**Kick-off: folding camera drone**

Our retail customers want a small quadcopter with a camera for first-time pilots: people who fly in the park at weekends, carry the craft in a jacket or day bag, and now and then land it badly. We plan 100,000 a year.

What it must do:
- Fold by hand, without tools and with its propellers on, into 180 x 120 x 65 mm. The arms must stay where they are put, open or folded.
- Weigh 190 g ready to fly. It must never reach 250 g, where many countries add rules for the pilot.
- Fly for 20 minutes on a charge, and lift at least 1.3 times its own weight at 3.7 V per cell, so that it can cope with a breeze.
- Survive a hard landing that puts four times its weight on one front foot.
- Send live video to a phone and record it on a microSD card (15 x 11 x 1 mm), which the user can reach from outside.
- Turn the camera in flight from level to straight down.
- Hold its place outdoors and over an indoor floor, and sense obstacles ahead and on both sides.
- Have a battery that comes out by hand, goes in only the right way round, and charges through USB-C (socket 9 x 3.3 mm outside).

Use is in dry weather only. Buyers also expect the nose to show two lenses; only one camera has to work.

The factory cost should not exceed 40 US dollars, for a shelf price near 120.

We are a toy maker with our own plastics moulding shop. Moving side cores in the tools cost us money and downtime, so keep them few. Final assembly is by hand, with screwdrivers and soldering irons, so loose parts must stay put while the next one goes on.

The designer's answer:

**Twenty minutes from a jacket pocket**

Flight time and folded size pull against each other, so I start there. One lithium polymer cell of 3.7 V and 2 Ah holds 7.4 Wh. Spread over 20 minutes, that is 22 W for everything on board. Two cells in series would halve the current, but they need balancing and a dearer charger, so the cost aim decides for one.

I take the weight as 2.0 N, or 0.5 N per rotor. A 134 mm rotor sweeps 0.0141 m², and the ideal power for 0.5 N is 0.5 N x 3.8 m/s = 1.9 W, or 7.6 W for four. Real blades, motors and electronics take more than three times that. Fixed rotors side by side inside a 120 mm width could be no more than 60 mm across. Ideal power goes with one over the diameter, so they would need 17 W before any loss. The rotors stay large and the arms fold.

One-piece propellers fail too. On the folded arms they would make the package 242 mm long if laid lengthwise, and over 190 mm wide if laid across. So each rotor has two blades on pivots of their own, 5.2 mm from its axis, and spinning flings them out.

**Four arms beside one narrow body**

The arms are 95 mm from pivot to motor and fold about vertical posts. An arm that folded upward would put thrust on its latch, 0.95 N (taken with some margin) x 95 mm = 90 N mm, and every landing as well. About a vertical axis thrust has no moment, and the fold mainly resists handling and the motor's reaction of 10 N mm.

The front arms swing back 118° and the rear arms forward 113°. Side by side at one height, a second 10 mm arm on each flank would take the folded width from 104 to at least 124 mm, over the limit. So I stack them: the front arms' lower edges stand 33 mm above the floor and the rear arms' 9 mm. The rear blade screws top out at 32.2 mm, just under the front arms. The price is a folding order: rear arms first, because the front legs swing through the place where the open rear arms stand.

Each arm's eye turns on a hollow post, and a boss of the shell above stands inside the post and is screwed to its floor. An acetal washer, keyed to the post, has two bumps that a coil spring presses onto ramps in the eye. The spring has 0.8 mm wire, two working coils and a rate near 4 N/mm; squeezed 3.3 mm, it gives 13 N, and about 17 N on the crest. The ramp rises 1 mm in 17°, so the peak torque is 17 N x 1 mm / 0.297 rad = 57 N mm before friction, or 0.6 N at the motor. A quarter of the ramp is left at each stop, so the spring still presses the arm home.

Landing sizes the front arms. Four times the weight is 8 N on a foot 100 mm from the pivot: 800 N mm, nine times the moment from thrust. The front arm is therefore 15 mm deep near its root. At the rear the craft stands on short feet right under the pivots, so those arms are shallower.

**Motors on one cell**

I buy 1503 outrunners of 4,000 rpm/V, which give 2.4 N mm per ampere and drive the blades directly. At 8,500 rpm the back-EMF is 2.1 V. A full cell leaves 2.1 V over about 0.49 ohm of winding, stage, wires and shared losses: 4.2 A and 10 N mm, the motor's peak. With servo, video board and lights the total is at most 17.5 A, within the plug's 20 A and the cell's 30 A. I estimate 0.89 N per rotor on a full cell and 0.75 N at 3.7 V. The shaft runs in two 1.5 x 4 x 2 mm ball bearings.

**A camera that looks down**

A 15 mm wide servo on the tilt axis would reach 25.7 mm from the centreline, where the camera's cheek ends at 20.6 mm. So the servo lies behind, and a wire link of 23 mm makes a parallelogram with two 5 mm cranks. The cranks start at 45°, so the link's lever is 3.5 mm at both ends of the travel and more between. A torsion spring takes up the play with at most 2.5 N mm, against the servo's rated 7 N mm. Stops 5° beyond each end take the load when the lens is pushed past its travel.

The second lens is an acrylic dummy. Cost decides that, and the box must not claim two cameras.

**Shells, boards and wires**

At 100,000 a year the body, arms, camera shells and battery case are injection moulded in ABS, with walls mostly of 1.0 to 1.4 mm and draft on the walls along the draw. The blades are nylon, which bends in a strike, and the light windows are polycarbonate. Each arm is symmetrical about its own middle, so one tool serves left and right; with the covers, that saves four tools. The canopy needs two slides, for the side sensors, and the camera's back needs one, for the tilt link's hole. The springs and the tilt link are stainless wire.

The frame carries a deck with the 81 x 29 mm main board on top and the battery bay below. The board is FR4 and holds the flight controller, the 2.4 GHz receiver and four sensorless motor stages. The GPS module sits on the deck under the front of the canopy, and the video board lies in the belly with its card slot in the side. A downward camera holds position indoors, and four infrared modules look ahead and sideways.

Five wires run through each arm and wind about 10 mm onto the eye's sleeve as it folds, out of a loop in the body. The nose camera's wires leave through its hollow left trunnion. The servo's plug differs from the sensors' plugs, because its socket carries the cell's voltage.

The battery slides in from the tail on rails. Chamfered upper edges match gussets in the bay, so an inverted pack stops at the mouth. A sprung tongue in its floor latches against the inside of the stern wall.

**Building upward**

Assembly starts with the belly. Video board, camera group and rear arms go on from above, then the frame, front arms, main board and canopy. Each washer and spring rests on its post until the next shell closes over it. The motor wires are soldered from above, and all leads are plugged in before the canopy closes. Thirty-four identical 1.7 x 6 screws hold the mouldings and boards, so the craft opens again for repair. Blades come off with one screw each.

**Check against the brief**

- Folded size: met, about 157 x 104 x 56 mm with the blades laid back.
- Folding by hand, arms staying put: the detent is sized for it; feel and wear to be tested.
- Mass: the 190 g target is missed. My sum is 204 g, with the battery at 54 g and the motors at 30 g. The 250 g limit is met. The cell that 20 minutes need brings the craft to between 225 and 230 g by estimate, so samples with it must be weighed against that limit. I know no cheap way to save 35 g or more. So I ask the buyer: may it weigh up to 230 g, or does 190 g come before flight time?
- Flight time: missed. I estimate 26 W in hover and about 16 minutes. A larger cell would add mass, but for 20 minutes it must grow to 3 Ah before release, with its case and bay and within the folded size: at 230 g that gives 16 min x 1.5 / (230 / 204)^1.5 = 20 min, with nothing to spare, so it must be timed in flight. The model still has the 2 Ah cell, and the case and bay that fit it.
- Lift: 4 x 0.75 N / 2.0 N = 1.5 at 3.7 V, and 3.0 N / 2.26 N = 1.33 with the 3 Ah cell at 230 g, by estimate; to be tested.
- Hard landing, 8 N on a front foot, or 9 N with the 3 Ah cell: to be tested. I expect an arm to bear about 16 N briefly; a half-metre fall onto one leg may still break it.
- Camera travel: met, 90°.
- Live video: to be tested. Card: met, through an 11.5 x 1.3 mm slot; it stands about 0.8 mm proud.
- Position holding and obstacle sensing: to be tested.
- Battery: met for hand removal (about 6 N on the thumb pad frees the latch), one way in (the gussets) and USB-C (a 9.2 x 3.4 mm opening for the 9 x 3.3 mm socket).
- Dry weather: met; motors and folds have no seals, so rain is excluded.
- Two-lens look: met.
- Few side cores: served by keeping most features along the draw. Hand assembly: served by the upward build, except in the camera group. Nothing holds its cheeks on the trunnions until they sit in the belly's notches, so it needs a jig, which is still to be designed.
- Cost: not costed; parts, moulding and assembly must be summed against the 40 US dollars before release. The single cell, shared arm tools, dummy lens, common screw and sensorless motors serve it.

One more trade-off: I estimate the centre of mass 4.6 mm ahead of the rotors' centre. Over a half-spacing of 87 mm, the front pair carries about 5 % more than an even share. The 3 Ah cell must grow toward the tail to even this out, since lift then has only 2 % to spare.

design.py (build123d, millimetres) builds the pieces and their assembly, and ends with product, the parts list, where each made piece names the folder of its shop programs. Part 1 of 3:

FILE: design.py
"""Folding camera quadcopter. The nose points to -y, the craft's left side is +x."""
import functools
import math

from build123d import *


# Mouldings and screws
WALL = 1.1
DRAFT, PIN_DRAFT = 1, 0.6
PILOT, CLEAR, BOSS = 1.3, 1.9, 3.6  # for 1.7 mm self-tapping screws
WELL = 3.7  # room for their heads
SIDES = (1, -1)

# Arms: x runs from the pivot to the motor, z from the arm's lower edge
ARM_LENGTH, ARM_HALF = 95, 5
FRONT_PIVOT, FRONT_OPEN, FRONT_FOLD = (24, -6, 33), -31, 118
REAR_PIVOT, REAR_OPEN, REAR_FOLD = (23, 76, 9), 27, -113
FRONT_ROWS = [(4, 9.7, 10.2), (11.5, 9.7, 10.2), (23, 12.2, 15), (80, 10.2, 11.6), (85.5, 7.9, 8.3), (88, 7.9, 8.3)]  # x, side, crown
REAR_ROWS = [(4, 9.7, 10.2), (26, 9.7, 10.2), (32, 9.9, 11), (80, 10, 11.3), (85.5, 7.9, 8.3), (88, 7.9, 8.3)]
HEEL = (8.5, 14)  # where the lower edge climbs to the eye
EYE_R, EYE_LOW, EYE_TOP, EYE_ROOM = 6.8, 4.3, 10.3, 7.6  # it turns between two shells, with 0.2 of play
TAIL_NOTCH = [(-9, -8), (-1, -8), (-1, 8), (-9, 8)]  # the eye is open here, and the wires wind on its sleeve
NECK_MOUTH = [(2, -4.9), (5.2, -3.75), (6, -3.75), (6, 3.75), (5.2, 3.75), (2, 4.9)]
POST_D, POST_TOP, SLEEVE_D, POCKET_R = 6.4, 15.5, 8.7, 8
PIVOT_BOSS, PIVOT_FLOOR = 3.5, 1.4  # the upper shell's boss stands in the post, and is screwed to its floor
SEAT_D, SEAT_H = 8.2, 0.2  # only the sleeve bears on this ring, so that the detent outdoes the friction
DETENT_D, DETENT_LOW, DETENT_T, DETENT_H, DETENT_R = 10.6, 9.7, 1.4, 1, 4  # the bumps lie outside the last
DETENT_TIP, DETENT_RAMP, DETENT_LEFT = 4, 17, 0.25  # degrees of half a bump's tip and of a ramp; the share of the ramp that is left at a stop
KEY_R, KEY_W, KEY_H = 2.4, 1.5, 2.4  # the washer's two keys run in slots of the post
SPRING_D, SPRING_WIRE, SPRING_COILS, SPRING_FREE, SPRING_FITTED = 8.4, 0.8, 2, 8.4, 5.1  # 13 N, and 17 N on the crest
WASHER_Z = DETENT_LOW + DETENT_LEFT * DETENT_H
SPRING_SEAT = WASHER_Z + DETENT_T + SPRING_FITTED
NECK_RIB, NECK_SOLID = (0.7, 2.1), 11  # its faces, from the arm's middle; the two ribs are one up to this x
STOP_X, STOP_WEB, STOP_LOW = 6.4, 2.4, 7.4  # a web behind the faces that meet the stops; the wires pass under it
CLAMP_X, CLAMP_SIZE, WIRE_LANE = 33, (8, 9, 6.5), 3.3  # foam at its free size; it presses the wires to the arm's wall
PHASE_WIRE, LIGHT_WIRE = 0.9, 0.5  # AWG 26 and AWG 32
POD_R, POD_TOP_R, POD_H, POD_DECK, POD_BLEND = 10.7, 10, 8.5, 1.2, 0.5
LOBE, LOBE_H = [(2, 9.6), (13.3, 4.4, 5.5)], 5.7  # the pod's nose, from the motor's axis
GUARD_NOTCH = (11.6, 4.6, 3.6)  # from the motor's axis, width, floor
COVER_T, COVER_GAP = 1.1, 0.15
ROOT_SCREW, COVER_SEAT = 21, 1.6
POD_SCREWS = [(ARM_LENGTH + 1.6, s * 6) for s in SIDES]
COVER_SCREWS = [(ROOT_SCREW, 0), *POD_SCREWS]
LEG_TOP, LEG_FOOT = (3.5, 9.2, 8, 2.4), (5, 5.6, 5.4, 2.4)  # from the motor's axis, length, width, corner
STUB_TOP, STUB_FOOT, REAR_STUB = (0, 5, 5, 2.4), (0, 4, 4, 1.9), 4.4
WINDOW_X, WINDOW_L, WINDOW_H, WINDOW_INNER = 58, 21, 5, 3.85
LIGHT_BOARD, LIGHT_SEAT, WINDOW_FLOOR = (16, 6, 0.8), 4.2, 2.25  # the board lies face down over the window's floor
WINDOW_LENS = (15, 4.8)  # it shines down through the arm's cover

# Motor 1503: z runs from the top of the pod
RING_D, RING_H, RING_FLOOR = 18.6, 2.3, 1.2
BELL_D, BELL_LOW, BELL_TOP, BELL_CAP = 18, 2.6, 9.5, 1.1
BASE_D, BASE_T, TUBE_D, TUBE_TOP = 13, 2, 5.2, 7.4
STATOR_D, STATOR_LOW, STATOR_STACK, TEETH, MAGNETS = 15, 4.2, 3, 9, 12
SHAFT_D, BEARING_D, BEARING_W, CLIP_ROOM = 1.5, 4, 2, 4.4
MOTOR_HOLES = [(4.75 * math.cos(math.radians(a)), 4.75 * math.sin(math.radians(a))) for a in (0, 120, 240)]
LEAD_HOLE = (-6.3, 3.2)  # place and diameter
BLADE_PIVOT, BLADE_POST_D, BLADE_POST_H = 5.2, 2.8, 3.6

# Blades: x runs from the pivot to the tip, z from the top of the bell
HUB_D, HUB_H = 6.4, 5
HUB_BORE, HUB_WELL, HUB_PLAY = BLADE_POST_D + 0.25, 4.6, 0.15  # the bore bears on the post, and the well stays clear of the M2 screw's head
BLADE_ROWS = [  # x, leading edge y and z, trailing edge y and z, thickness
    (1.5, 2.4, 4.0, -2.4, 2.9, 1.5), (6, 5.2, 4.5, -4.9, 1.7, 1.4), (12, 7.6, 4.8, -8.7, 0.6, 1.2), (20, 8.2, 4.4, -10.2, -1.1, 1.1), (29, 7.2, 3.7, -10.5, -1.4, 1),
    (39, 5.3, 2.9, -10, -1.1, 0.9), (48, 3.5, 2.1, -8.7, -0.6, 0.8), (56, 1.8, 1.6, -6.5, 0.1, 0.8), (62, 0.4, 1.3, -4.2, 0.7, 0.8)]
BLADE_SWING = 123  # each way from straight out, until it meets the other blade's hub
BLADE_EDGE, BLADE_CAMBER, TIP_RAKE = 0.6, 0.05, 4  # blunt edges
ROTOR_POSE = [(5, 105, 105), (-33, -52, 32), (-60, 187, 86), (3, -3, 76)]  # rotor and its two blades: front left, front right, rear left, rear right

# Body: plans give the left half from the nose back, a third figure is a corner's radius
RIM_Z, DECK_LOW, DECK_TOP, SKIRT_Z, WAIST_Z, SILL_Z = 43.5, 36.2, 37.3, 33.8, 30, 19.5
WAIST, TAIL_Y, CHIN_Y = 18.2, 78, -26
NOSE = [(0, -53.4), (17.5, -53, 2), (26.5, -42.5, 1), (29.5, -20, 40)]
CANOPY_PLAN = NOSE + [(30.7, -6, 20), (30, 3, 1), (17.9, 20, 7), (17.9, TAIL_Y, 2.6), (0, TAIL_Y)]
CANOPY_DRAFT, ROOF = 1.5, 1.4
DOME_ROWS = [(-57, 46.9, 4.6), (-47, 49.5, 4), (-37, 51.5, 3.8), (-25, 52.8, 3.4), (-10, 53.5, 3.1), (8, 53.7, 3.8), (28, 53.5, 6.4), (48, 52.6, 7.4), (66, 50.9, 7),
    (82, 48.6, 6)]  # y, crown, drop at the side
DOME_HALF = 33
BROW = [  # the bevel round the nose: a point on its lower edge and one on its upper edge
    ((0, -53.4, 46.3), (0, -50, 48.8)), ((9, -53.3, 46.2), (8, -49.2, 48.8)), ((17.5, -52.6, 45.9), (14.6, -46.2, 49)), ((23, -47.6, 45.8), (19, -42.6, 49.4)),
    ((26.6, -41.5, 46.2), (22.2, -37.6, 49.9)), ((28.2, -30, 48.9), (25.3, -28.5, 50.6)), ((29.7, -18, 49.7), (27.8, -17, 50.9)),
    ((32.4, -3, 49.4), (30.8, -3, 51.2))]
STRIP_LOW, STRIP_END = 45.3, [(-41, 45.3), (-35, 46.8), (-30, 51.5)]
STRIP_STEP = (13, 14.4, 0.5)  # its lower edge steps up between the ports: x at the top, x at the foot, height
STRIP_WINDOW = (0, -49.3, 16, 4)  # in its bed, for the nose light
GROOVE = [(12.1, -16), (13, -16), (13.3, 30), (14.4, 63), (9.4, 63), (11.9, 36)]
LEDGE = [(24.1, -33), (26.1, -24), (27.6, -16), (31.4, -4), (33, -4), (33, -33)]  # the dome's edge runs on from the strip to the shoulder
GROOVE_DEPTH, VENT = 0.45, (11.9, 61.8, 4.2, 1.6)
FIN_ROWS = [(28, 50.9), (46, 51.8), (64, 50.8)]  # y and top of the ridges beside the grooves
BUTTON_Y, BUTTON_D, BUTTON_TOP, BUTTON_SEAT, BUTTON_TRAVEL = 9, 10.4, 53.7, 51.5, 0.25
SIDE_PORT = (20.2, 29, 40)
BAY_HALF, BAY_WALL, BAY_START, BULKHEAD_Y, BULKHEAD_LOW = 14.8, 1.1, 21, 5.3, 26
GUIDE_Y, GUIDE_PLAY, SKIRT_RIBS = 16, 0.1, (40, 50, 71)  # ribs that centre the battery's nose, and ribs behind the canopy's skirt
UPPER_SEAM = [(-60, RIM_Z), (3, RIM_Z), (14, 47), (19, 47), (24, WAIST_Z), (53, WAIST_Z), (74, DECK_LOW), (95, DECK_LOW)]
LOWER_SEAM = [(-60, 27.6), (-23.5, 27.6), (-22.5, BULKHEAD_LOW), (18, BULKHEAD_LOW), (26, SILL_Z), (95, SILL_Z)]
RIM_PLAN = NOSE + [(29.9, -15.3), (19, -8.7), (19.9, 8), (18.4, 13), (18.4, 25), (0, 25)]
SKIRT_PLAN = [(0, -52.5), (17, -52.1, 2), (25, -41, 1), (26.8, -20, 40), (26.9, -13.8), (18.8, -8.9), (19.7, 8), (18.25, 13), (18.25, 25), (0, 25)]
BEZEL_T, BEZEL_LOW, BEZEL_ARCH = 1.4, 35.4, (11, 13.4)
BEZEL_END = [(-42.8, DECK_TOP), (-42.4, RIM_Z)]
FRAME_SEAM = [(-60, DECK_TOP), *BEZEL_END, *UPPER_SEAM[1:]]
NOSE_PORT = (18.9, -53.1, 40.3)
SENSOR_D, SENSOR_L, SENSOR_BOARD = 4, 3.6, (9, 0.6)
HOOK_X, HOOK_Y, HOOK_W = 6, -48, 4
HAUNCH_Z, STERN_Y = 26.5, 86.3
HAUNCH_EDGE = [(29.9, 68.5), (29.9, 82), (25.5, STERN_Y + 0.3)]
WIRE_DUCT, GUARD_LOW = (16.6, 62, 1.5, 6.4), 17.3  # the rear wires climb behind the bay's wall: x, y, width and length; the wall's lower edge
DECK_HATCHES = [(0.8, 16, 7), (-7.5, 10, 4)]  # y, width and length
NOSE_SCREWS, TAIL_SCREWS, TAIL_SEAT = [(s * 20.6, -30) for s in SIDES], [(s * 10.5, 73) for s in SIDES], 38
BELLY_SCREWS, CHEEK_SCREWS = [(s * 11.5, 0) for s in SIDES], [(s * 12.6, -8) for s in SIDES]
FLOOR_LOW, FLOOR_TOP, KNUCKLE = 12.2, 13.3, (13.6, 15.4)
REAR_SEAT, FRONT_SEAT = FLOOR_TOP - PIVOT_FLOOR, DECK_TOP - PIVOT_FLOOR
BELLY_PLAN = [(0, CHIN_Y), (18, CHIN_Y), (18, 56), (19.05, 62), (17.95, 78.9), (29.2, 84.65), (27.5, STERN_Y), (0, STERN_Y)]
STERN_STOP = [(28.1, 84.05), *BELLY_PLAN[5:7], (13.5, STERN_Y)]  # the corner that stops an open rear arm
STERN_FLOOR = STERN_STOP + [(13.5, 78), (29.6, 78)]  # joins it to the post's seat without a notch
STERN_RIB, STERN_RIB_LOW = STERN_STOP + [(13.5, 84.8), (26.7, 84.8), (24.3, 78.5), (25.7, 78)], 9  # under the floor, it ties the corner to the foot
STERN_FACE = [(4, 3), (9.2, 3), (9.2, ARM_HALF + 0.05), (4, ARM_HALF + 0.05)]  # the room before the stop, along and across the open arm
STERN_BEVEL = [(4, 0), (10, 0), (10, 5.5), (8, 4.5), (4, 4.5)]  # and round its tip, where the mould's halves meet
VENTS, VENT_PITCH, VENT_SIZE = 5, 3.6, (1.6, 24)
FLOW_Y = 68
SIDE_RAILS, STERN_RAILS, RAIL_RAMP = (13.3, [(9, 33), (49, 58.5)]), (4.85, 62), (4, 1.2)  # x and y of the battery's rails; length and fall of their ramps
FOOT_D, FOOT_LOW = 5.4, 8  # short feet under the video board's screws

# Boards and battery
BOARD_SIZE, BOARD_Y, BOARD_Z = (29, 81, 1), 28.5, 42
BOARD_SCREWS = [(x, y + run) for x, y in BELLY_SCREWS for run in (0, 66)]
WIRE_PAD_X = 12.9
FRONT_PADS, REAR_PADS = (22.4, 18.5, 14.6, 10.8, 8.6), (47.5, 51.4, 55.3, 58.6, 60.8)  # y of each arm's three motor and two light wires
BATTERY_PADS, AERIAL_PAD = [(-3.6, -3.8), (-3.6, 2.2)], (12.9, 44.4)
SOCKETS = {"gps": (9.2, -9.1), "nose left": (1.6, -9.1), "nose right": (-4.9, -9.1), "nose light": (-10.9, -9.1), "servo": (4.5, 2.8), "left": (11.6, 28.5),
    "right": (-11.6, 28.5), "video": (-11.6, 36.5)}
LIGHT_PADS = [(-6.6, 1.2), (-6.6, -1.2)]
NOSE_LIGHT = Location((0, -46, 43), (45, 0, 0))  # it shines up and forward into the nose strip
ANTENNAS = [(s * 9.6, 13.5) for s in SIDES]
GPS_Y, GPS_SHIELD, GPS_SOCKET, TAPE_T = -27, 16, (4, 9, 6.4, 2), 1
VIDEO_SIZE, VIDEO_Y, VIDEO_Z = (25, 40, 0.8), 41, 16
VIDEO_SCREWS = [(s * 10.4, VIDEO_Y + t * 17) for s in SIDES for t in SIDES]
CARD_SLOT, CARD_Z = (11.5, 1.3), VIDEO_Z + 1.65  # for a microSD card, 15 x 11 x 1
CARD_FLOOR, CARD_MOUTH = 3.8, 16.6  # x of its socket: the seated card stands 0.8 out of the belly's side
PACK_HALF, PACK_LOW, PACK_SEAM, PACK_TOP, PACK_FRONT, PACK_END, PACK_WALL = 14.4, SILL_Z, 27.7, 36, 7.5, 96, 1
PACK_PLAN = [(0, PACK_FRONT), (PACK_HALF, PACK_FRONT, 2), (PACK_HALF, PACK_END, 2), (0, PACK_END)]
PACK_LEAD, PACK_KEY = 1.2, 2  # chamfers: on its nose, and along its top, which lets it into the bay one way up only
PACK_SLOPE = [(82.6, PACK_TOP), (89, 29.6)]
GRIP_RIBS, GRIP_H = (89.6, 91.6, 93.6), 0.5
LATCH_ROOT, LATCH_W, LATCH_T, LATCH_TRAVEL = 70, 16, 1.6, 2.9  # 6 N free it; at the end of its travel it meets the lid
BARB_W, BARB_H, PAD_FRONT, PAD_H = 7.6, 1, 87.4, 4
LATCH_SWING = round(math.degrees(math.atan(LATCH_TRAVEL / (PACK_END - LATCH_ROOT))), 1)
CELL_SIZE, CELL_Y, CELL_TAPE = (26, 65, 12), 49, (20, 44, 2)
CHARGE_BOARD, CHARGE_Y = (25, 13.6, 1), 6.2  # from the front of the case
PLUG_X, PLUG_W, PLUG_H, PLUG_FLOAT, PLUG_FLANGE, USB_X = -4.5, 8, 6, 0.2, 1.2, 6.5

# Power switch
TACT_SWITCH_W = 6  # body, both ways
TACT_SWITCH_H = 5  # height of the button's top over the board
TACT_SWITCH_HB = 3.5  # height of the body over the board
TACT_SWITCH_BUTTON = 3.5  # button diameter
TACT_SWITCH_RIM = 5  # height of the button's round part; below H if a square head for a cap stands on it
TACT_SWITCH_SQ = 0.0  # side of the square head, 0 if none
TACT_SWITCH_PX = 8  # terminals apart along x, middle of hole or pad
TACT_SWITCH_PY = 4.5  # terminals apart along y
TACT_SWITCH_LEG = 0.7  # terminal width
TACT_SWITCH_PIN = 0  # terminal length below the board's top, 0 for surface mount
TACT_SWITCH_SPAN = 9  # width over the terminals

# Camera: x, y and z run from the middle of the tilt axis
TILT_AT, TILT_RANGE = (0, -42.5, 19), 90
CAMERA_HALF, CAMERA_HIGH, CAMERA_FACE, CAMERA_BACK = 10.7, 10, -10.5, 9
FACE_ROWS = [(CAMERA_FACE / 2, 10.5, 9.7, 9.45), (CAMERA_FACE, 10.3, 9.3, 8.1)]  # y, half width, depth and height: the top is crowned
BACK_ROWS, CAMERA_FACET = [(CAMERA_BACK, 10.3, 9.6, 9.6)], 2.1
MAIN_LENS, SECOND_LENS = (-4.8, -3.4), (5.6, -3.6)
GATE_FLAT = 2.3  # on the second lens's rim
MODULE_SEAT, MODULE_W, MODULE_L = -CAMERA_FACE - 1.4 * WALL, 6.5, 5.5
MODULE_BOARD = (0, 0.8, 8, 9.6)  # off centre, so that it goes in one way only
CAMERA_SCREWS = [(-4.2, 4.4), (5.2, -3.6)]
TRUNNION_D, TRUNNION_END, TRUNNION_BORE = 5, 15.6, 2.8
CHEEK_R, CHEEK_IN, CHEEK_OUT, CHEEK_ARM = 9.2, 11, 18.1, (-3, 8.5)
CHEEK_CAPS = [(7.5, 19.3), (5, 20.6)]  # radius, outer face
HUB_FACE, TAB_T = 12.9, 1.3
TILT_LUG_X, TILT_LUG_T, TILT_LUG_SPAN = 12.4, 2, (5.2, 7.3)  # on the camera's right side: its end, its thickness, and from the axis
TILT_RIB_T, TILT_RIB_R, TILT_OVERRUN = 1.4, 6, 5  # two ribs of the right cheek stop the lug, so many degrees past the servo's travel
LINK_LENGTH, CRANK, CRANK_ANGLE, LINK_X, LINK_D, LINK_BEND = 23, 5, 45, -12.2, 0.8, 1.3
LINK_HOLE = 1
LINK_TAIL = 2.4  # it points down, and so lies beside the servo's case over the whole tilt
BIAS_WIRE, BIAS_R, BIAS_PITCH, BIAS_X = 0.3, 3.15, 0.34, 12.62  # the tilt spring, round the left trunnion
BIAS_START, BIAS_WRAP, BIAS_LEG, BIAS_PRELOAD = 110, 1770, 5, 100  # degrees, but for the camera's leg; 1.3 N mm level and 2.5 N mm looking down
SERVO_SIZE, SERVO_FACE, SERVO_NOSE = (15, 16, 8.2), -7.5, 4
HORN_X, HORN_T = -10.7, 1.2
SERVO_PAD, PAD_SQUEEZED = (12, 10), 0.7  # foam, 1 thick when free
TAB_LOW = TILT_AT[2] + CHEEK_ARM[1] - TAB_T
SERVO_AT = (0, TILT_AT[1] + LINK_LENGTH, TILT_AT[2])
CRANK_PIN = (CRANK * math.cos(math.radians(CRANK_ANGLE)), CRANK * math.sin(math.radians(CRANK_ANGLE)))

UP = (Align.CENTER, Align.CENTER, Align.MIN)
ALONG_Y = Plane(origin=(0, 0, 0), x_dir=(1, 0, 0), z_dir=(0, -1, 0))  # sketches in x and z; heights run toward the nose


def lean(height, draft=DRAFT):
    return abs(height) * math.tan(math.radians(draft))


def whole(half):
    """A plan from its left half."""
    side = [p for p in half if p[0]]
    ends = [[p] if p[1] != q[1] else [] for p, q in ((half[0], half[1]), (half[-1], half[-2]))]
    return ends[0] + side + ends[1] + [(-p[0], *p[1:]) for p in reversed(side)]


def oblong(x0, x1, y0, y1, r=0):
    (x0, x1), (y0, y1) = sorted((x0, x1)), sorted((y0, y1))
    return [(x0, y0, r), (x1, y0, r), (x1, y1, r), (x0, y1, r)]


def around(x, y, width, length, r=0):
    return oblong(x - width / 2, x + width / 2, y - length / 2, y + length / 2, r)


def handed(points, side):
    return [(side * p[0], *p[1:]) for p in points]


def outline(points, z=0, inset=0, on=Plane.XY):
    """A sketch through corners (x, y, radius), z above a plane, with every edge moved in by inset."""
    if sum(p[0] * q[1] - q[0] * p[1] for p, q in zip(points, points[1:] + points[:1])) < 0:
        points = points[::-1]
    corners, runs = [Vector(p[0], p[1], z) for p in points], []
    for k, corner in enumerate(corners):
        before, after = (corner - corners[k - 1]).normalized(), (corners[(k + 1) % len(corners)] - corner).normalized()
        turn = math.atan2(before.cross(after).Z, before.dot(after))
        inward = Vector(-before.Y - after.Y, before.X + after.X).normalized()
        corner += inward * (inset / math.cos(turn / 2))
        if len(points[k]) > 2 and points[k][2]:
            r = max(points[k][2] - math.copysign(1, turn) * inset, 0.3)
            reach = r * math.tan(abs(turn) / 2)
            runs.append([corner - before * reach, corner + inward * math.copysign(r / math.cos(turn / 2) - r, turn), corner + after * reach])
        else:
            runs.append([corner])
    edges = []
    for run, following in zip(runs, runs[1:] + runs[:1]):
        edges += [Edge.make_three_point_arc(*run)] if len(run) > 1 else []
        edges.append(Edge.make_line(run[-1], following[0]))
    return on * Face(Wire(edges))


def block(points, z0, z1, inset=0, draft=DRAFT, on=Plane.XY, mode=Mode.ADD):
    """A drafted prism: the outline stands at z0 and narrows toward z1."""
    return loft([outline(points, z0, inset, on), outline(points, z1, inset + lean(z1 - z0, draft), on)], ruled=True, mode=mode)


def pegs(places, d, z0, z1, draft=DRAFT, on=Plane.XY, mode=Mode.ADD):
    """Round bosses or holes, d across at z0, that narrow toward z1."""
    with Locations(*[on.location * Location((x, y, z0), (0 if z1 > z0 else 180, 0, 0)) for x, y in places]):
        if draft:
            return Cone(d / 2, d / 2 - lean(z1 - z0, draft), abs(z1 - z0), align=UP, mode=mode)
        return Cylinder(d / 2, abs(z1 - z0), align=UP, mode=mode)


def holes(places, d, z0, z1, on=Plane.XY):
    return pegs(places, d, z0, z1, 0, on, Mode.SUBTRACT)


def pilots(places, z0, z1):
    """Deep cored holes for self-tapping screws that enter at z0."""
    return pegs(places, PILOT + 0.1, z0, z1, PIN_DRAFT, mode=Mode.SUBTRACT)


def across(profile, x0=-60, x1=60, mode=Mode.ADD):
    """A side view (y, z) drawn out across the craft."""
    return extrude(outline(profile, x0, on=Plane.YZ), x1 - x0, dir=(1, 0, 0), mode=mode)


def beyond(line, z):
    """The side view of all between a seam and the height z."""
    return line + [(line[-1][0], z), (line[0][0], z)]


def arm_place(pivot, angle, side):
    return Location((side * pivot[0], pivot[1], pivot[2]), (0, 0, 90 - side * (90 - angle)))


def at_pivots(pivot):
    return [(s * pivot[0], pivot[1]) for s in SIDES]


FRONT_ARMS = [arm_place(FRONT_PIVOT, FRONT_OPEN, s) for s in SIDES]
REAR_ARMS = [arm_place(REAR_PIVOT, REAR_OPEN, s) for s in SIDES]
ARMS = FRONT_ARMS + REAR_ARMS
FOLDS = [FRONT_FOLD, -FRONT_FOLD, REAR_FOLD, -REAR_FOLD]
POSTS = [place * Rot(0, 0, fold / 2) for place, fold in zip(ARMS, FOLDS)]  # each points to the middle of its arm's swing
PACK_OPENINGS = [around(PLUG_X, PACK_SEAM, PLUG_W + 0.2, PLUG_H + 0.1), around(USB_X, PACK_SEAM, 9.2, 3.4, 1.6)]  # power socket; USB-C socket, 9 x 3.3


# Canopy, nose strip and button
@functools.cache
def dome(drop=0):
    """All that lies under the canopy's crown."""
    sections = []
    for y, crown, fall in DOME_ROWS:
        left, right = (DOME_HALF, y, crown - fall - drop), (-DOME_HALF, y, crown - fall - drop)
        feet = Wire.make_polygon([right, (-DOME_HALF, y, 20), (DOME_HALF, y, 20), left], close=False)
        sections.append(Wire([Edge.make_spline([left, (0, y, crown - drop), right]), *feet.edges()]))
    return Solid.make_loft(sections)


def brow_line(share):
    """A line round the nose: share 0 is the bevel's lower edge, 1 its upper edge."""
    half = [Vector(low) + (Vector(high) - Vector(low)) * share for low, high in BROW]
    points = [Vector(-p.X, p.Y, p.Z) for p in half[:0:-1]] + half
    return Edge.make_spline(points, parameters=list(range(len(points))))


@functools.cache
def above_brow(drop=0):
    return Solid.extrude(Face.make_surface_from_curves(brow_line(-0.5), brow_line(1.35)), (0, 0, 12)).moved(Pos(0, 0, -drop))


def crown_plan(inset, z):
    """The dome's edge behind the nose strip, as a sketch."""
    half = [Vector(*high[:2], z) + (Vector(*high[:2]) - Vector(*low[:2])).normalized() * inset for low, high in BROW[:-1]]
    rim = [Vector(-p.X, p.Y, z) for p in half[:0:-1]] + half
    return Face(Wire([Edge.make_spline(rim, parameters=list(range(len(rim)))), Edge.make_line(rim[-1], rim[0])]))


def strip_step(grow=0, mode=Mode.ADD):
    top, foot, high = STRIP_STEP
    step = whole([(0, STRIP_LOW + high), (top, STRIP_LOW + high), (2 * foot - top, STRIP_LOW - high), (0, STRIP_LOW - high)])
    return extrude(outline([(x, z - grow) for x, z in step], 40, on=ALONG_Y), 40, dir=(0, -1, 0), mode=mode)


@functools.cache
def strip_room(grow=0, draft=DRAFT):
    """The bed of the nose strip."""
    with BuildPart() as room:
        across(beyond([(-60, STRIP_LOW - grow)] + [(y + 0.3 * grow, z - grow) for y, z in STRIP_END], 56))
        strip_step(grow, Mode.SUBTRACT)
        inset = 0.2 + grow - 0.05 * (draft < 0)
        loft([crown_plan(inset + math.tan(math.radians(draft)) * (z - STRIP_LOW), z) for z in (42, 58)], ruled=True, mode=Mode.SUBTRACT)
    return room.part


@functools.cache
def canopy_skin(share=0):
    """The canopy's outside (share 0), its room (1), or the middle of its wall."""
    with BuildPart() as skin:
        block(whole(CANOPY_PLAN), 25, 58, share - lean(RIM_Z - 25, CANOPY_DRAFT), CANOPY_DRAFT)
        add(dome(share * ROOF), mode=Mode.INTERSECT)
        add(above_brow(share * 1.6), mode=Mode.SUBTRACT)
        if share:
            add(strip_room(share * WALL), mode=Mode.SUBTRACT)
    return skin.part


def side_plane(side):
    """Sketches in side * y and z; heights run outward."""
    return Plane(origin=(0, 0, 0), x_dir=(0, side, 0), z_dir=(side, 0, 0))


def make_canopy():
    with BuildPart() as grooves:
        for side in SIDES:
            for plan in (GROOVE, LEDGE):
                block(handed(plan, side), 45, 56, draft=0)
        add(dome(GROOVE_DEPTH), mode=Mode.SUBTRACT)
    with BuildPart() as inside:
        pegs(NOSE_SCREWS, BOSS, DECK_TOP, 54, -DRAFT)
        pegs(TAIL_SCREWS, BOSS, TAIL_SEAT + WALL, 54, -DRAFT)
        pegs(at_pivots(FRONT_PIVOT), PIVOT_BOSS, DECK_TOP, 54, -PIN_DRAFT)
        for x, y in at_pivots(FRONT_PIVOT):  # ribs seat the detent's spring, and tie the boss to the wall that the eye bears on in a landing
            for rib in (around(x + math.copysign(1.5, x), y, SPRING_D + 4, WALL), around(x, y, WALL, SPRING_D + 1)):
                block(rib, FRONT_PIVOT[2] + SPRING_SEAT, 54, draft=-DRAFT)
        pegs([(0, BUTTON_Y)], BUTTON_D + 3, BUTTON_SEAT, 54, 0)
    with BuildPart() as room:
        add(canopy_skin(1))
        add(inside.part, mode=Mode.SUBTRACT)
    with BuildPart() as canopy:
        add(canopy_skin())
        add(strip_room(), mode=Mode.SUBTRACT)
        x, y, z = SIDE_PORT
        for side in SIDES:
            loft([outline([(side * a, b) for a, b in ((14.2, top - 1.6), (16.9, top - 1.6), (16.2, top - 0.3), (14.9, top))], -at, on=ALONG_Y)
                for at, top in FIN_ROWS])  # ridges
            port = [(side * y - 4.4, WAIST_Z), (side * y + 4.4, WAIST_Z), (side * y + 3.2, z + 3.3, 3.1), (side * y - 3.2, z + 3.3, 3.1)]
            loft([outline(port, 17.3, -0.3, side_plane(side)), outline(port, x + 0.3, 0, side_plane(side))], ruled=True)  # fairing of the side sensor
            block(oblong(side * x, side * 30, y - 9, y + 9), WAIST_Z, 50, lean(z - WAIST_Z), -DRAFT, mode=Mode.SUBTRACT)
        across(beyond(UPPER_SEAM, 20), mode=Mode.SUBTRACT)
        add(grooves.part, mode=Mode.SUBTRACT)
        add(room.part, mode=Mode.SUBTRACT)
        add(inside.part & canopy_skin(0.5))
        for side in SIDES:
            block(around(side * VENT[0], *VENT[1:]), 52, 47, mode=Mode.SUBTRACT)
            holes([(side * y, z)], SENSOR_D + 0.1, 16, x + 1, side_plane(side))
        holes([(0, BUTTON_Y)], BUTTON_D + 0.4, 50, 56)
        block(around(*STRIP_WINDOW), RIM_Z, STRIP_LOW + 2.1, draft=4, mode=Mode.SUBTRACT)
        pilots(NOSE_SCREWS + at_pivots(FRONT_PIVOT), DECK_TOP, 49.4)
        pilots(TAIL_SCREWS, TAIL_SEAT + WALL, 48)
    return canopy.part


def make_nose_strip():
    with BuildPart() as strip:
        add(canopy_skin())
        add(strip_room(0, -DRAFT), mode=Mode.INTERSECT)
    return strip.part


def make_power_button():
    flange, foot = BUTTON_SEAT - 0.3, BOARD_Z + BOARD_SIZE[2] + TACT_SWITCH_H
    with BuildPart() as button:
        pegs([(0, 0)], BUTTON_D, flange, BUTTON_TOP - 0.1, 0)
        fillet(button.faces().sort_by(Axis.Z)[-1].edges(), 0.4)
        pegs([(0, 0)], BUTTON_D + 2.2, flange, flange - 1, 0)  # flange
        pegs([(0, 0)], BUTTON_D - 2.2, flange - 1, BUTTON_TOP - 1.3, 2, mode=Mode.SUBTRACT)
        pegs([(0, 0)], TACT_SWITCH_BUTTON + 2.1, BUTTON_TOP - 1.3, foot - 0.9)  # stem, pressed onto the switch's plunger
        holes([(0, 0)], TACT_SWITCH_BUTTON - 0.05, foot - 0.9, foot)
        pegs([(0, 0)], TACT_SWITCH_BUTTON - 0.9, foot, BUTTON_TOP - 1.3, mode=Mode.SUBTRACT)
    return button.part


# Frame and nose bezel
@functools.cache
def nose_skin(inset=0):
    with BuildPart() as skin:
        loft([outline(whole(SKIRT_PLAN), SKIRT_Z, inset), outline(whole(RIM_PLAN), RIM_Z, inset), outline(whole(RIM_PLAN), 48, inset - lean(48 - RIM_Z))],
            ruled=True)
    return skin.part


@functools.cache
def haunch(side, inset=0):
    """The fairing over a rear arm's root; with an inset, the room under it."""
    (x1, y1), (x2, y2), (x3, y3) = HAUNCH_EDGE
    if inset:
        edge = [(17.4, 56.4), (x1 - 1.55, y1 + 0.6), (x2 - 1.55, y2 - 0.6), (x3 - 0.6, y3 - 1.55)]
        low = [(17.5, 56.2), (x1 - 1.4, y1 + 0.5), (x2 - 1.4, y2 - 0.5), (x3 - 0.55, y3 - 1.4)]
        heights, foot, top = (WAIST_Z - 0.4, *[HAUNCH_Z - 0.4] * 3), SILL_Z - 0.5, [(17.7, 74.2), (17.7, TAIL_Y)]
    else:
        edge = [(WAIST, 53), *HAUNCH_EDGE]
        low = [(WAIST - 0.3, 53.3), (x1 - 0.3, y1 + 0.1), (x2 - 0.3, y2 - 0.1), (x3 - 0.1, y3 - 0.3)]
        heights, foot, top = (WAIST_Z, *[HAUNCH_Z] * 3), SILL_Z, [(WAIST, 74), (WAIST, TAIL_Y + 0.5)]
    points = [(*p, z) for p, z in zip(edge, heights)] + [(*p, foot) for p in low] + [(*p, DECK_LOW - 1.2 * inset) for p in top]
    points += [(BAY_HALF + BAY_WALL + lean(z - foot, PIN_DRAFT) if inset else BAY_HALF - 0.3, y, z) for _, y, z in (points[k] for k in (0, 3, 4, 7, 8, 9))]
    with BuildPart() as hull:
        ConvexPolyhedron([(side * x, y, z) for x, y, z in points])
    return hull.part


def fold_posts(places):
    """Hollow pivot posts on their seats, each with two slots for the detent washer's keys."""
    with BuildPart(mode=Mode.PRIVATE) as post:
        pegs([(0, 0)], POST_D, EYE_LOW, POST_TOP, PIN_DRAFT)
        chamfer(post.faces().sort_by(Axis.Z)[-1].edges(), 0.3)
        pegs([(0, 0)], SEAT_D, EYE_LOW - SEAT_H, EYE_LOW, 0)
        pegs([(0, 0)], POST_D + 0.4, EYE_LOW, EYE_LOW + 0.3, 45)  # blends the root
        pegs([(0, 0)], PIVOT_BOSS + 0.2, EYE_LOW, POST_TOP, -PIN_DRAFT, mode=Mode.SUBTRACT)
        block(around(0, 0, POST_D + 1, KEY_W + 0.1), DETENT_LOW - 0.2, POST_TOP + 1, draft=-PIN_DRAFT, mode=Mode.SUBTRACT)
        holes([(0, 0)], CLEAR, EYE_LOW - SEAT_H, EYE_LOW)
    for place in places:
        add(place * post.part)


def wire_duct(side):
    """The way of a rear arm's wires up through its fairing, outside the battery's bay."""
    x, y, *size = WIRE_DUCT
    with BuildPart() as duct:
        block(around(side * x, y, *size), WAIST_Z - 2, DECK_TOP, draft=PIN_DRAFT)
        across(beyond(UPPER_SEAM, 60), mode=Mode.SUBTRACT)
    return duct.part


def key_corner(side, inset=0):
    """The end view of what is cut off an upper edge of the battery's case."""
    x, z = PACK_HALF - lean(PACK_TOP - PACK_SEAM) - PACK_KEY - inset * math.sqrt(2), PACK_TOP
    return handed([(x - 1, z + 1), (x + 4, z - 4), (x + 4, z + 1)], side)


def make_frame():
    inner = WAIST - 1.3
    with BuildPart() as frame:
        add(nose_skin())
        end = BEZEL_END[0][0]
        across([(-60, 30), (-60, DECK_LOW), (end, DECK_LOW), (end, BEZEL_LOW), (end + 3, SKIRT_Z), (end + 3, 30)], mode=Mode.SUBTRACT)
        apron = whole([(0, -60), (30, -60), (30, end), (21.7, end), (15.2, HOOK_Y - 2.3), (0, HOOK_Y - 2.3)])
        block(apron, 30, 50, draft=0, mode=Mode.SUBTRACT)  # room for the bezel
        block(oblong(-WAIST, WAIST, CHIN_Y, 60), DECK_LOW + 0.5, SILL_Z, -lean(DECK_LOW + 0.5 - WAIST_Z))  # fuselage
        for side in SIDES:
            add(haunch(side))
        across(beyond(FRAME_SEAM, 60), mode=Mode.SUBTRACT)
        across(beyond(LOWER_SEAM, 10), mode=Mode.SUBTRACT)
        block(oblong(-BAY_HALF - BAY_WALL, BAY_HALF + BAY_WALL, 15, TAIL_Y - 1.1, 1.7), WAIST_Z - 1, DECK_TOP, draft=0.6)  # battery bay

        # The tray over the deck
        with BuildPart(mode=Mode.PRIVATE) as tray:
            add(nose_skin(WALL))
            block(oblong(-WAIST + WALL, WAIST - WALL, 10, 30), 50, DECK_TOP)
            block(oblong(-50, 50, -70, 40), 20, DECK_TOP, draft=0, mode=Mode.SUBTRACT)
        add(tray.part, mode=Mode.SUBTRACT)

        # Rooms under the deck
        with BuildPart(mode=Mode.PRIVATE) as under:
            block(whole([(0, -60), (23.8, -60), (23.8, -41), (25.6, -20), (25.7, -14.5), (17.6, -9.6), (0, -9.6)]), SKIRT_Z - 0.5, DECK_LOW)
            block(oblong(-WAIST, WAIST, CHIN_Y, 60), DECK_LOW + 0.5, SILL_Z, -lean(DECK_LOW + 0.5 - WAIST_Z), mode=Mode.SUBTRACT)
            block(oblong(-inner, inner, CHIN_Y + 1.15, BULKHEAD_Y), SILL_Z - 0.5, DECK_LOW, draft=0.6)
            block(oblong(-inner, inner, BULKHEAD_Y + 0.95, 60), SILL_Z - 0.5, WAIST_Z - WALL, draft=0.6)
            block(oblong(-inner, inner, BULKHEAD_Y + 0.95, BAY_START), SILL_Z - 0.5, DECK_LOW, draft=0.6)
            block(oblong(-BAY_HALF, BAY_HALF, BULKHEAD_Y + 0.95, 95), SILL_Z - 0.5, DECK_LOW, draft=0.6)
            block(around(PLUG_X, BULKHEAD_Y + 0.5, PLUG_W + 0.4, 4), BULKHEAD_LOW - 1, PACK_SEAM + PLUG_H / 2 + PLUG_FLOAT, draft=0.6)
            for side in SIDES:
                add(haunch(side, 1))
        add(under.part, mode=Mode.SUBTRACT)

        # Folds
        for side, place in zip(SIDES, FRONT_ARMS):
            buttress = oblong(STOP_X - STOP_WEB / 2, STOP_X + STOP_WEB / 2, -side * (ARM_HALF + 0.5), -side * 14)  # behind the open stop
            block(buttress, DECK_TOP - FRONT_PIVOT[2], EYE_TOP, on=Plane(place))
            block(oblong(side * (WAIST - 0.6), side * 26.1, FRONT_PIVOT[1] - 5.5, CHIN_Y + 0.5), DECK_LOW, DECK_LOW - 1.2, draft=3)  # the deck is thicker under it
        pegs(at_pivots(FRONT_PIVOT), 2 * EYE_R + 0.4, DECK_TOP - SEAT_H, SKIRT_Z, 3)
        for side in SIDES:  # ties the post's seat to the side
            block(oblong(side * (WAIST - 0.6), side * FRONT_PIVOT[0], FRONT_PIVOT[1] - EYE_R, FRONT_PIVOT[1] + EYE_R + 0.1), DECK_TOP - SEAT_H, SKIRT_Z, draft=3)
        pegs(at_pivots(FRONT_PIVOT), 2 * POCKET_R, DECK_TOP - SEAT_H, 50, -3, mode=Mode.SUBTRACT)
        pegs(at_pivots(FRONT_PIVOT), WELL + 0.4, SKIRT_Z, FRONT_SEAT, mode=Mode.SUBTRACT)
        holes(at_pivots(FRONT_PIVOT), CLEAR, FRONT_SEAT, DECK_TOP)
        fold_posts(POSTS[:2])
        seat = REAR_PIVOT[2] + SPRING_SEAT
        for side, (x, y) in zip(SIDES, at_pivots(REAR_PIVOT)):
            with BuildPart(mode=Mode.PRIVATE) as ribs:  # they brace the boss and seat the detent's spring
                pegs([(x, y)], PIVOT_BOSS + 0.5, seat, 40, -PIN_DRAFT)
                for size in ((15.4, WALL), (WALL, 18)):
                    block(around(x, y, *size), seat, 40, draft=-PIN_DRAFT)
                add(haunch(side), mode=Mode.INTERSECT)
            add(ribs.part)
        pegs(at_pivots(REAR_PIVOT), PIVOT_BOSS, FLOOR_TOP, seat, -PIN_DRAFT)
        pilots(at_pivots(REAR_PIVOT), FLOOR_TOP, FLOOR_TOP + 6)

        # The battery's guides and the wires' guards
        with BuildPart(mode=Mode.PRIVATE) as keys:
            for side in SIDES:
                extrude(outline(key_corner(side, -0.3), -BAY_START, on=ALONG_Y), TAIL_Y - 1.5 - BAY_START, dir=(0, 1, 0))
            block(oblong(-BAY_HALF, BAY_HALF, 0, 95), WAIST_Z, DECK_LOW, draft=0, mode=Mode.INTERSECT)
        add(keys.part)
        for side in SIDES:
            block(oblong(side * (PACK_HALF + GUIDE_PLAY), side * (inner + 0.4), GUIDE_Y - 0.6, GUIDE_Y + 0.6, 0.5), BULKHEAD_LOW, DECK_LOW + 0.3, draft=-PIN_DRAFT)
            block(oblong(side * 11.2, side * 12.4, BULKHEAD_Y + 0.5, PACK_FRONT - 0.02), BULKHEAD_LOW, DECK_LOW, draft=-PIN_DRAFT)  # its stops
            guard = around(side * (BAY_HALF + BAY_WALL / 2), WIRE_DUCT[1], BAY_WALL, WIRE_DUCT[3] + 3.6)
            block(guard, GUARD_LOW, WAIST_Z, lean(SILL_Z - 0.5 - GUARD_LOW, PIN_DRAFT), -PIN_DRAFT)
            add(wire_duct(side), mode=Mode.SUBTRACT)
            for y in SKIRT_RIBS:
                block(oblong(side * (BAY_HALF + 0.5), side * (inner - 0.1), y - 0.6, y + 0.6), WAIST_Z if y < 53 else 35, DECK_TOP, draft=0.6)

        # Bosses, ribs and openings of the deck
        pegs(BOARD_SCREWS, BOSS + 0.6, DECK_TOP, BOARD_Z)
        holes(BOARD_SCREWS, PILOT, BOARD_Z, DECK_LOW)
        with BuildPart(mode=Mode.PRIVATE) as fence:  # clocks the compass; its one gap takes the module's socket
            block(around(0, GPS_Y, GPS_SHIELD + 2.3, GPS_SHIELD + 2.3), DECK_TOP, DECK_TOP + 2.6, draft=PIN_DRAFT)
            x, y, width, _ = GPS_SOCKET
            for room in (around(0, GPS_Y, GPS_SHIELD + 0.2, GPS_SHIELD + 0.2), around(x, GPS_Y + y, width + 0.4, 4)):
                block(room, DECK_TOP, DECK_TOP + 3, draft=-PIN_DRAFT, mode=Mode.SUBTRACT)
        add(fence.part)
        pegs([(0, BUTTON_Y + 1.6)], 2.4, DECK_TOP, BOARD_Z)  # carries the board under the switch
        pegs(NOSE_SCREWS, BOSS + 2.5, DECK_TOP, DECK_TOP + 1.5, 0)
        holes(NOSE_SCREWS, BOSS + 0.25, DECK_TOP, DECK_TOP + 2)
        pegs(TAIL_SCREWS, WELL + 2 * WALL, DECK_TOP, TAIL_SEAT + WALL, 0)
        holes(TAIL_SCREWS, WELL, DECK_LOW, TAIL_SEAT)
        holes(NOSE_SCREWS + TAIL_SCREWS, CLEAR, DECK_LOW, DECK_TOP + 2)
        pegs(BELLY_SCREWS, BOSS + 0.7, DECK_LOW, BULKHEAD_LOW)
        pilots(BELLY_SCREWS, BULKHEAD_LOW, DECK_LOW)
        for x in (-5, 4):
            block(around(x, SERVO_AT[1] + SERVO_NOSE, 1.4, 10), DECK_LOW, SERVO_AT[2] + SERVO_SIZE[2] / 2 + PAD_SQUEEZED, draft=0.6)  # press on the servo's pad
        for side in SIDES:
            block(around(side * 5, NOSE_LIGHT.position.Y + 0.6, 1.6, 3.2), DECK_TOP, 46)  # the nose light's ramps
            block(around(side * 5, 0, 4, 12), 0, 4, draft=0, on=Plane(NOSE_LIGHT), mode=Mode.SUBTRACT)
            block(around(side * HOOK_X, HOOK_Y, HOOK_W + 0.3, WALL + 0.3), DECK_TOP + 1, DECK_LOW - 1, draft=0, mode=Mode.SUBTRACT)
        for hatch in DECK_HATCHES:
            block(around(0, *hatch, 1.5), DECK_TOP + 1, DECK_LOW, draft=0, mode=Mode.SUBTRACT)
        (width, high), skin = CARD_SLOT, WAIST - lean(WAIST_Z - SILL_Z)
        lip = [(inner, SILL_Z), (inner, CARD_Z + high / 2), (skin - 0.3, CARD_Z + high / 2), (skin, CARD_Z + high / 2 + 0.3), (skin, SILL_Z)]
        extrude(outline(lip, width / 2 - 0.1 - VIDEO_Y, on=ALONG_Y), width - 0.2, dir=(0, 1, 0))  # closes the belly's notch to a slot for the card
    return frame.part


def make_nose_bezel():
    x, y, z = NOSE_PORT
    ports = [(s * x, z) for s in SIDES]
    with BuildPart() as bezel:
        add(nose_skin())
        with Locations(*[ALONG_Y.location * Pos(s * x, z - 0.3, 43) for s in SIDES]):
            Cone(5.4, 3.4, -y - 43.6, align=UP)  # escutcheons
        add(nose_skin(BEZEL_T), mode=Mode.SUBTRACT)
        (y0, z0), (y1, z1) = BEZEL_END
        across([(-60, 30), (y0 - 0.1, 30), (y0 - 0.1, z0), (y1 - 0.1, z1), (y1 - 0.1, 50), (-60, 50)], mode=Mode.INTERSECT)
        arch, foot = BEZEL_ARCH
        front = whole([(0, DECK_TOP), (arch, DECK_TOP), (foot, BEZEL_LOW), (30, BEZEL_LOW), (30, RIM_Z), (0, RIM_Z)])
        block(front, 42, 56, draft=PIN_DRAFT, on=ALONG_Y, mode=Mode.INTERSECT)
        block(oblong(-14.4, 14.4, 38.6, 42.3, 1.2), 54, 52.7, draft=30, on=ALONG_Y, mode=Mode.SUBTRACT)  # shallow scoop between the ports
        pegs(ports, SENSOR_D + 2.1, -y - SENSOR_L, -y + 0.9, on=ALONG_Y)
        for side in SIDES:
            rake = Plane(origin=(side * x, y, z), z_dir=(side * 0.27, -1, 0))
            pegs([(0, 0)], 8, 0, 3, 0, rake, Mode.SUBTRACT)  # the ports look outward
            ledge = [(-52.3, DECK_TOP + 0.1), (HOOK_Y - WALL / 2, DECK_TOP), (HOOK_Y - WALL / 2, DECK_LOW), (HOOK_Y + WALL / 2, DECK_LOW),
                (HOOK_Y + WALL / 2, DECK_TOP + 1.1), (-52.3, DECK_TOP + 1.3)]
            across(ledge, side * HOOK_X - HOOK_W / 2, side * HOOK_X + HOOK_W / 2)  # hooks into the deck
        across([(-52.1, RIM_Z - 1.1), (-52.1, RIM_Z + 0.65), (-51, RIM_Z + 0.65), (-51, RIM_Z - 1.1)], -8, 8)  # tongue behind the canopy's rim
        pegs(ports, SENSOR_D + 0.3, 44, 56, PIN_DRAFT, ALONG_Y, Mode.SUBTRACT)
    return bezel.part


# Belly cover
@functools.cache
def belly_skin(inset=0):
    plan = whole(BELLY_PLAN) if not inset else oblong(-BELLY_PLAN[1][0], BELLY_PLAN[1][0], CHIN_Y, STERN_Y)
    x, z = KNUCKLE
    with BuildPart() as skin:
        block(plan, 29, FLOOR_LOW + inset, inset - lean(29 - SILL_Z))
        for side in SIDES:
            bevel = [(x - 1.4, FLOOR_LOW - 1), (22, FLOOR_LOW - 1), (22, z + 3)]
            loft([outline([(side * (a + out), b + 1.3 * inset) for a, b in bevel], -y, on=ALONG_Y) for y, out in ((-30, 0), (54, 0), (64, 6))], ruled=True,
                mode=Mode.SUBTRACT)
        across([(CHIN_Y - 1, FLOOR_LOW - 1), (CHIN_Y + 3.7 + 1.5 * inset, FLOOR_LOW - 1), (CHIN_Y - 1, FLOOR_LOW + 2.8 + 1.3 * inset)], mode=Mode.SUBTRACT)
    return skin.part


def belly_notches(mode):
    for side in SIDES:
        block(oblong(side * (CHEEK_IN - 0.05), side * 16.75, CHIN_Y - 0.1, CHIN_Y + 1.3), TILT_AT[2] + CHEEK_ARM[0], 30, draft=-3, mode=mode)  # for the cheeks
    block(around(WAIST, VIDEO_Y, 4, CARD_SLOT[0]), CARD_Z - CARD_SLOT[1] / 2, 25, draft=-3, mode=mode)  # microSD card, 11 x 1


def rear_stop_room(mode):
    """The faces that stop the open rear arms stand over the floor, and so are drafted upward; their tips are bevelled."""
    for side, place in zip(SIDES, REAR_ARMS):
        for plan, draft in ((STERN_FACE, PIN_DRAFT), (STERN_BEVEL, 3)):
            block([(p[0], side * p[1]) for p in plan], EYE_LOW - SEAT_H, EYE_TOP + 1, draft=-draft, on=Plane(place), mode=mode)

def make_belly_cover():
    with BuildPart() as rails:  # the battery slides on them; their rear ends are ramped
        (x, runs), (run, fall) = SIDE_RAILS, RAIL_RAMP
        for y0, y1 in runs:
            for side in SIDES:
                block(oblong(side * (x - 0.5), side * (x + 0.5), y0, y1), PACK_LOW, FLOOR_LOW, draft=-0.6)
            across([(y1 - run, PACK_LOW), (y1 + run / 4, PACK_LOW - 1.25 * fall), (y1 + run / 4, PACK_LOW)], mode=Mode.SUBTRACT)
        x, y = STERN_RAILS
        for side in SIDES:
            block(oblong(side * (x - 0.5), side * (x + 0.5), y, STERN_Y - 0.7), PACK_LOW, FLOOR_LOW, draft=-0.6)
    with BuildPart() as fittings:
        add(rails.part)
        pegs(BELLY_SCREWS, WELL + 2 * WALL, BULKHEAD_LOW, FLOOR_LOW, -0.6)
        pegs(CHEEK_SCREWS, BOSS + 0.2, TAB_LOW, FLOOR_LOW, -0.6)
        pegs(VIDEO_SCREWS, BOSS + 0.4, VIDEO_Z, FLOOR_LOW, 0)
        for (x, y), reach in [(at, 2.2) for at in BELLY_SCREWS] + [(at, 1.2) for at in CHEEK_SCREWS]:
            block(oblong(x + math.copysign(reach, x), math.copysign(18, x), y - 0.5, y + 0.5), BULKHEAD_LOW - 1, FLOOR_LOW, draft=-0.6)
        block(around(PLUG_X, BULKHEAD_Y + 0.5, PLUG_W + 4, 1.1), BULKHEAD_LOW - 0.1, FLOOR_LOW, draft=-0.6)  # the plug sits astride this wall
        block(around(PLUG_X, BULKHEAD_Y + 0.5, PLUG_W + 2 * PLUG_FLOAT, 3), PACK_SEAM - PLUG_H / 2 - PLUG_FLOAT, BULKHEAD_LOW, draft=-3, mode=Mode.SUBTRACT)
        wide, long, high = SERVO_SIZE
        x0, y0, z0 = SERVO_FACE, SERVO_AT[1] - SERVO_NOSE, SERVO_AT[2] - high / 2
        for y in (y0 + 7.5, y0 + 11):  # the servo's cradle
            block(oblong(x0 - WALL, x0 + wide + WALL, y - 0.5, y + 0.5), z0 + 2.5, FLOOR_LOW, draft=-0.6)
        block(oblong(-0.5, 0.5, CHIN_Y, y0 + long + WALL + 0.4), z0 + 2.5, FLOOR_LOW, draft=-0.6)
        block(oblong(x0, x0 + wide, y0, y0 + long), z0, z0 + 4, -0.05, -2, mode=Mode.SUBTRACT)
        block(around(0, FLOW_Y, 8.8, 8.8), FLOOR_TOP + 2, FLOOR_LOW, draft=0)  # the flow camera's pocket
        block(around(0, FLOW_Y, 6.8, 6.8), FLOOR_TOP + 3, FLOOR_TOP, draft=0, mode=Mode.SUBTRACT)
    with BuildPart() as room:
        add(belly_skin(WALL))
        add(fittings.part, mode=Mode.SUBTRACT)
    with BuildPart() as belly:
        add(belly_skin())
        across(beyond(LOWER_SEAM, 40), mode=Mode.SUBTRACT)
        add(room.part, mode=Mode.SUBTRACT)
        add(fittings.part & belly_skin(WALL / 2))
        pegs(at_pivots(REAR_PIVOT), 2 * POCKET_R, FLOOR_TOP - SEAT_H, 25, -3, mode=Mode.SUBTRACT)
        rear_stop_room(Mode.SUBTRACT)
        pegs(at_pivots(REAR_PIVOT), 2 * EYE_R + 0.4, FLOOR_TOP - SEAT_H, FLOOR_LOW - 0.7, 3)
        for side, (x, y) in zip(SIDES, at_pivots(REAR_PIVOT)):
            block(oblong(side * 13, side * 17.8, y - POCKET_R, y + POCKET_R), FLOOR_LOW, FLOOR_LOW - 0.7, draft=30)  # the floor is thicker beside the post
            for plan, low in ((STERN_FLOOR, FLOOR_LOW - 0.7), (STERN_RIB, STERN_RIB_LOW)):
                block(handed(plan, side), FLOOR_TOP - SEAT_H, low, lean(SILL_Z - FLOOR_TOP + SEAT_H))
            block(around(side * WIRE_DUCT[0], *WIRE_DUCT[1:]), FLOOR_TOP, 25, draft=-PIN_DRAFT, mode=Mode.SUBTRACT)
        pegs(at_pivots(REAR_PIVOT), 7.4, FLOOR_LOW, 0, 2.5)  # rear feet, round the pivot screws
        pegs(at_pivots(REAR_PIVOT), WELL + 0.4, 0, REAR_SEAT, 0.6, mode=Mode.SUBTRACT)
        holes(at_pivots(REAR_PIVOT), CLEAR, REAR_SEAT, FLOOR_TOP)
        fold_posts(POSTS[2:])
        pegs(VIDEO_SCREWS, FOOT_D, FLOOR_LOW, FOOT_LOW, 3)
        holes(VIDEO_SCREWS, PILOT, VIDEO_Z, FOOT_LOW + 1.3)
        pegs(BELLY_SCREWS, WELL, BULKHEAD_LOW - WALL, FLOOR_LOW - 1, -0.6, mode=Mode.SUBTRACT)
        holes(BELLY_SCREWS, CLEAR, BULKHEAD_LOW - WALL, BULKHEAD_LOW)
        pilots(CHEEK_SCREWS, TAB_LOW, FLOOR_TOP + 2)
        belly_notches(Mode.SUBTRACT)
        for k in range(VENTS):
            block(around((k - (VENTS - 1) / 2) * VENT_PITCH, VIDEO_Y, *VENT_SIZE, 0.7), FLOOR_LOW - 1, FLOOR_TOP + 0.5, draft=0, mode=Mode.SUBTRACT)
        holes([(0, FLOW_Y)], 5, FLOOR_LOW, FLOOR_TOP)
        holes(TAIL_SCREWS, WELL + 0.3, FLOOR_LOW, FLOOR_TOP)  # a driver reaches the canopy's screws through the empty bay
    return belly.part


# Battery case
@functools.cache
def pack_skin(z, inset=0):
    """The half of the case between its seam and the height z."""
    front, lead, tail = PACK_FRONT - 1, PACK_LEAD + 1, PACK_END + 2
    side_view = [(front, PACK_LOW + lead), (front + lead, PACK_LOW), (tail, PACK_LOW), (tail, PACK_SLOPE[1][1]), *PACK_SLOPE[::-1], (front + lead, PACK_TOP),
        (front, PACK_TOP - lead)]
    with BuildPart() as skin:
        block(whole(PACK_PLAN), PACK_SEAM, z + math.copysign(1, z - PACK_SEAM), inset)
        extrude(outline(side_view, -20, inset, Plane.YZ), 40, dir=(1, 0, 0), mode=Mode.INTERSECT)
        for side in SIDES:
            extrude(outline(key_corner(side, inset), on=ALONG_Y), PACK_END + 1, dir=(0, 1, 0), mode=Mode.SUBTRACT)
    return skin.part


def pack_half(z):
    board, cell = PACK_FRONT + CHARGE_Y, CELL_SIZE[1] / 2 + 0.3
    with BuildPart() as ribs:  # a slot for the charge board, which takes the plugs' forces, and a stop at each end of the cell
        behind = (board + CHARGE_BOARD[2] + 0.03, CELL_Y - cell)
        block(oblong(-PACK_HALF, PACK_HALF, *behind), z, PACK_SEAM + math.copysign(2, z - PACK_SEAM), draft=PIN_DRAFT)
        for side in SIDES:
            for x, (y0, y1) in ((11.3, (board - 1.23, board - 0.03)), (11.3, behind), (LATCH_W / 2 + 1.6, (CELL_Y + cell, CELL_Y + cell + 1.2))):
                block(oblong(side * x, side * PACK_HALF, y0, y1), z, PACK_SEAM + math.copysign(0.7, z - PACK_SEAM), draft=PIN_DRAFT)
        add(pack_skin(z, PACK_WALL - 0.2), mode=Mode.INTERSECT)
    with BuildPart() as half:
        add(pack_skin(z))
        lower = z < PACK_SEAM  # the tray's lip sets the lid for welding
        block(whole(PACK_PLAN), PACK_SEAM, PACK_SEAM + 0.6, 0.5 if lower else 0.46, mode=Mode.ADD if lower else Mode.SUBTRACT)
        block(whole(PACK_PLAN), PACK_SEAM, PACK_SEAM + 0.6, PACK_WALL, 0, mode=Mode.SUBTRACT)
        add(pack_skin(z, PACK_WALL), mode=Mode.SUBTRACT)
        add(ribs.part)
        for opening in PACK_OPENINGS:
            block(opening, -PACK_FRONT + 1, -PACK_FRONT - 2, draft=0, on=ALONG_Y, mode=Mode.SUBTRACT)
    return half.part


def latch_gap(mode=Mode.ADD):
    """The tray's rear wall is open over the latch."""
    return block(around(0, PACK_END, LATCH_W + 2, 4), PACK_LOW - 1, PACK_SEAM + 1, draft=-3, mode=mode)


def make_battery_tray():
    catch, half, top = STERN_Y - WALL - 0.3, LATCH_W / 2, PACK_LOW + LATCH_T
    with BuildPart() as tray:
        add(pack_half(PACK_LOW))
        latch_gap(Mode.SUBTRACT)
        block(oblong(-half - 1.5, half + 1.5, LATCH_ROOT - 2, LATCH_ROOT + 0.5), PACK_LOW + 0.5, top, draft=0)  # the latch's root
        block(oblong(-half, half, LATCH_ROOT, PACK_END), PACK_LOW, top, draft=0)
        for side in SIDES:
            block(oblong(side * half, side * (half + 1), LATCH_ROOT, PACK_END + 1, 0.45), PACK_LOW - 1, top + 0.5, draft=0, mode=Mode.SUBTRACT)
            for y in GRIP_RIBS:
                block(around(side * (PACK_HALF - 0.2), y, 2 * GRIP_H + 0.4, 1.1, 0.4), PACK_SEAM, PACK_LOW + 1, draft=PIN_DRAFT)
        across([(catch - 3.2, PACK_LOW), (catch - 0.4, PACK_LOW - BARB_H), (catch, PACK_LOW - BARB_H), (catch, PACK_LOW)], -BARB_W / 2, BARB_W / 2)
        pad = oblong(-half, half, PAD_FRONT, PACK_END)  # the thumb pad hangs clear of the stern and reaches the tail
        block(pad, PACK_LOW, PACK_LOW - PAD_H, draft=3)
        block(pad, top, PACK_LOW - PAD_H + 1.2, 1.2, 3, mode=Mode.SUBTRACT)
        for y in GRIP_RIBS:
            block(around(0, y + 1, LATCH_W - 2, 1.1), PACK_LOW - PAD_H, PACK_LOW - PAD_H - GRIP_H, draft=15)
    return tray.part


def make_battery_lid():
    stop, ledge = PACK_LOW + LATCH_T + LATCH_TRAVEL, PACK_SLOPE[1][1]
    cell_end = CELL_Y + CELL_SIZE[1] / 2 + 0.3
    with BuildPart() as lid:
        add(pack_half(PACK_TOP))
        block(oblong(-LATCH_W / 2 - 0.9, LATCH_W / 2 + 0.9, PACK_END - 1.2, PACK_END - 0.05), ledge - 0.5, stop, draft=PIN_DRAFT)  # the latch's stop
        block(oblong(-LATCH_W / 2, LATCH_W / 2, cell_end, cell_end + 1.2), PACK_TOP - 0.7, stop, draft=PIN_DRAFT)  # shields the cell's end
        for y in GRIP_RIBS:
            block(around(0, y + 1, LATCH_W + 4, 1.1), ledge, ledge + GRIP_H, draft=15)
    return lid.part


# Arms
def beam(rows, inset=0, mode=Mode.ADD):
    """An arm's crowned beam, or with an inset the channel in it."""
    sections, low = [], -inset
    for x, side, crown in rows:
        foot, top = ARM_HALF - inset * WALL + lean(low), ARM_HALF - inset * WALL - lean(side - inset * WALL)
        left, right = (x, top, side - inset * WALL), (x, -top, side - inset * WALL)
        walls = Wire.make_polygon([right, (x, -foot, low), (x, foot, low), left], close=False)
        sections.append(Face(Wire([Edge.make_three_point_arc(left, (x, 0, crown - inset * WALL), right), *walls.edges()])))
    return loft(sections, ruled=True, mode=mode)


def window_profile(x, gap=0):
    half = WINDOW_L / 2 + gap
    return [(x - half - 0.4, -1), (x + half + 0.4, -1), (x + half, WINDOW_H + gap, 1.2), (x - half, WINDOW_H + gap, 1.2)]
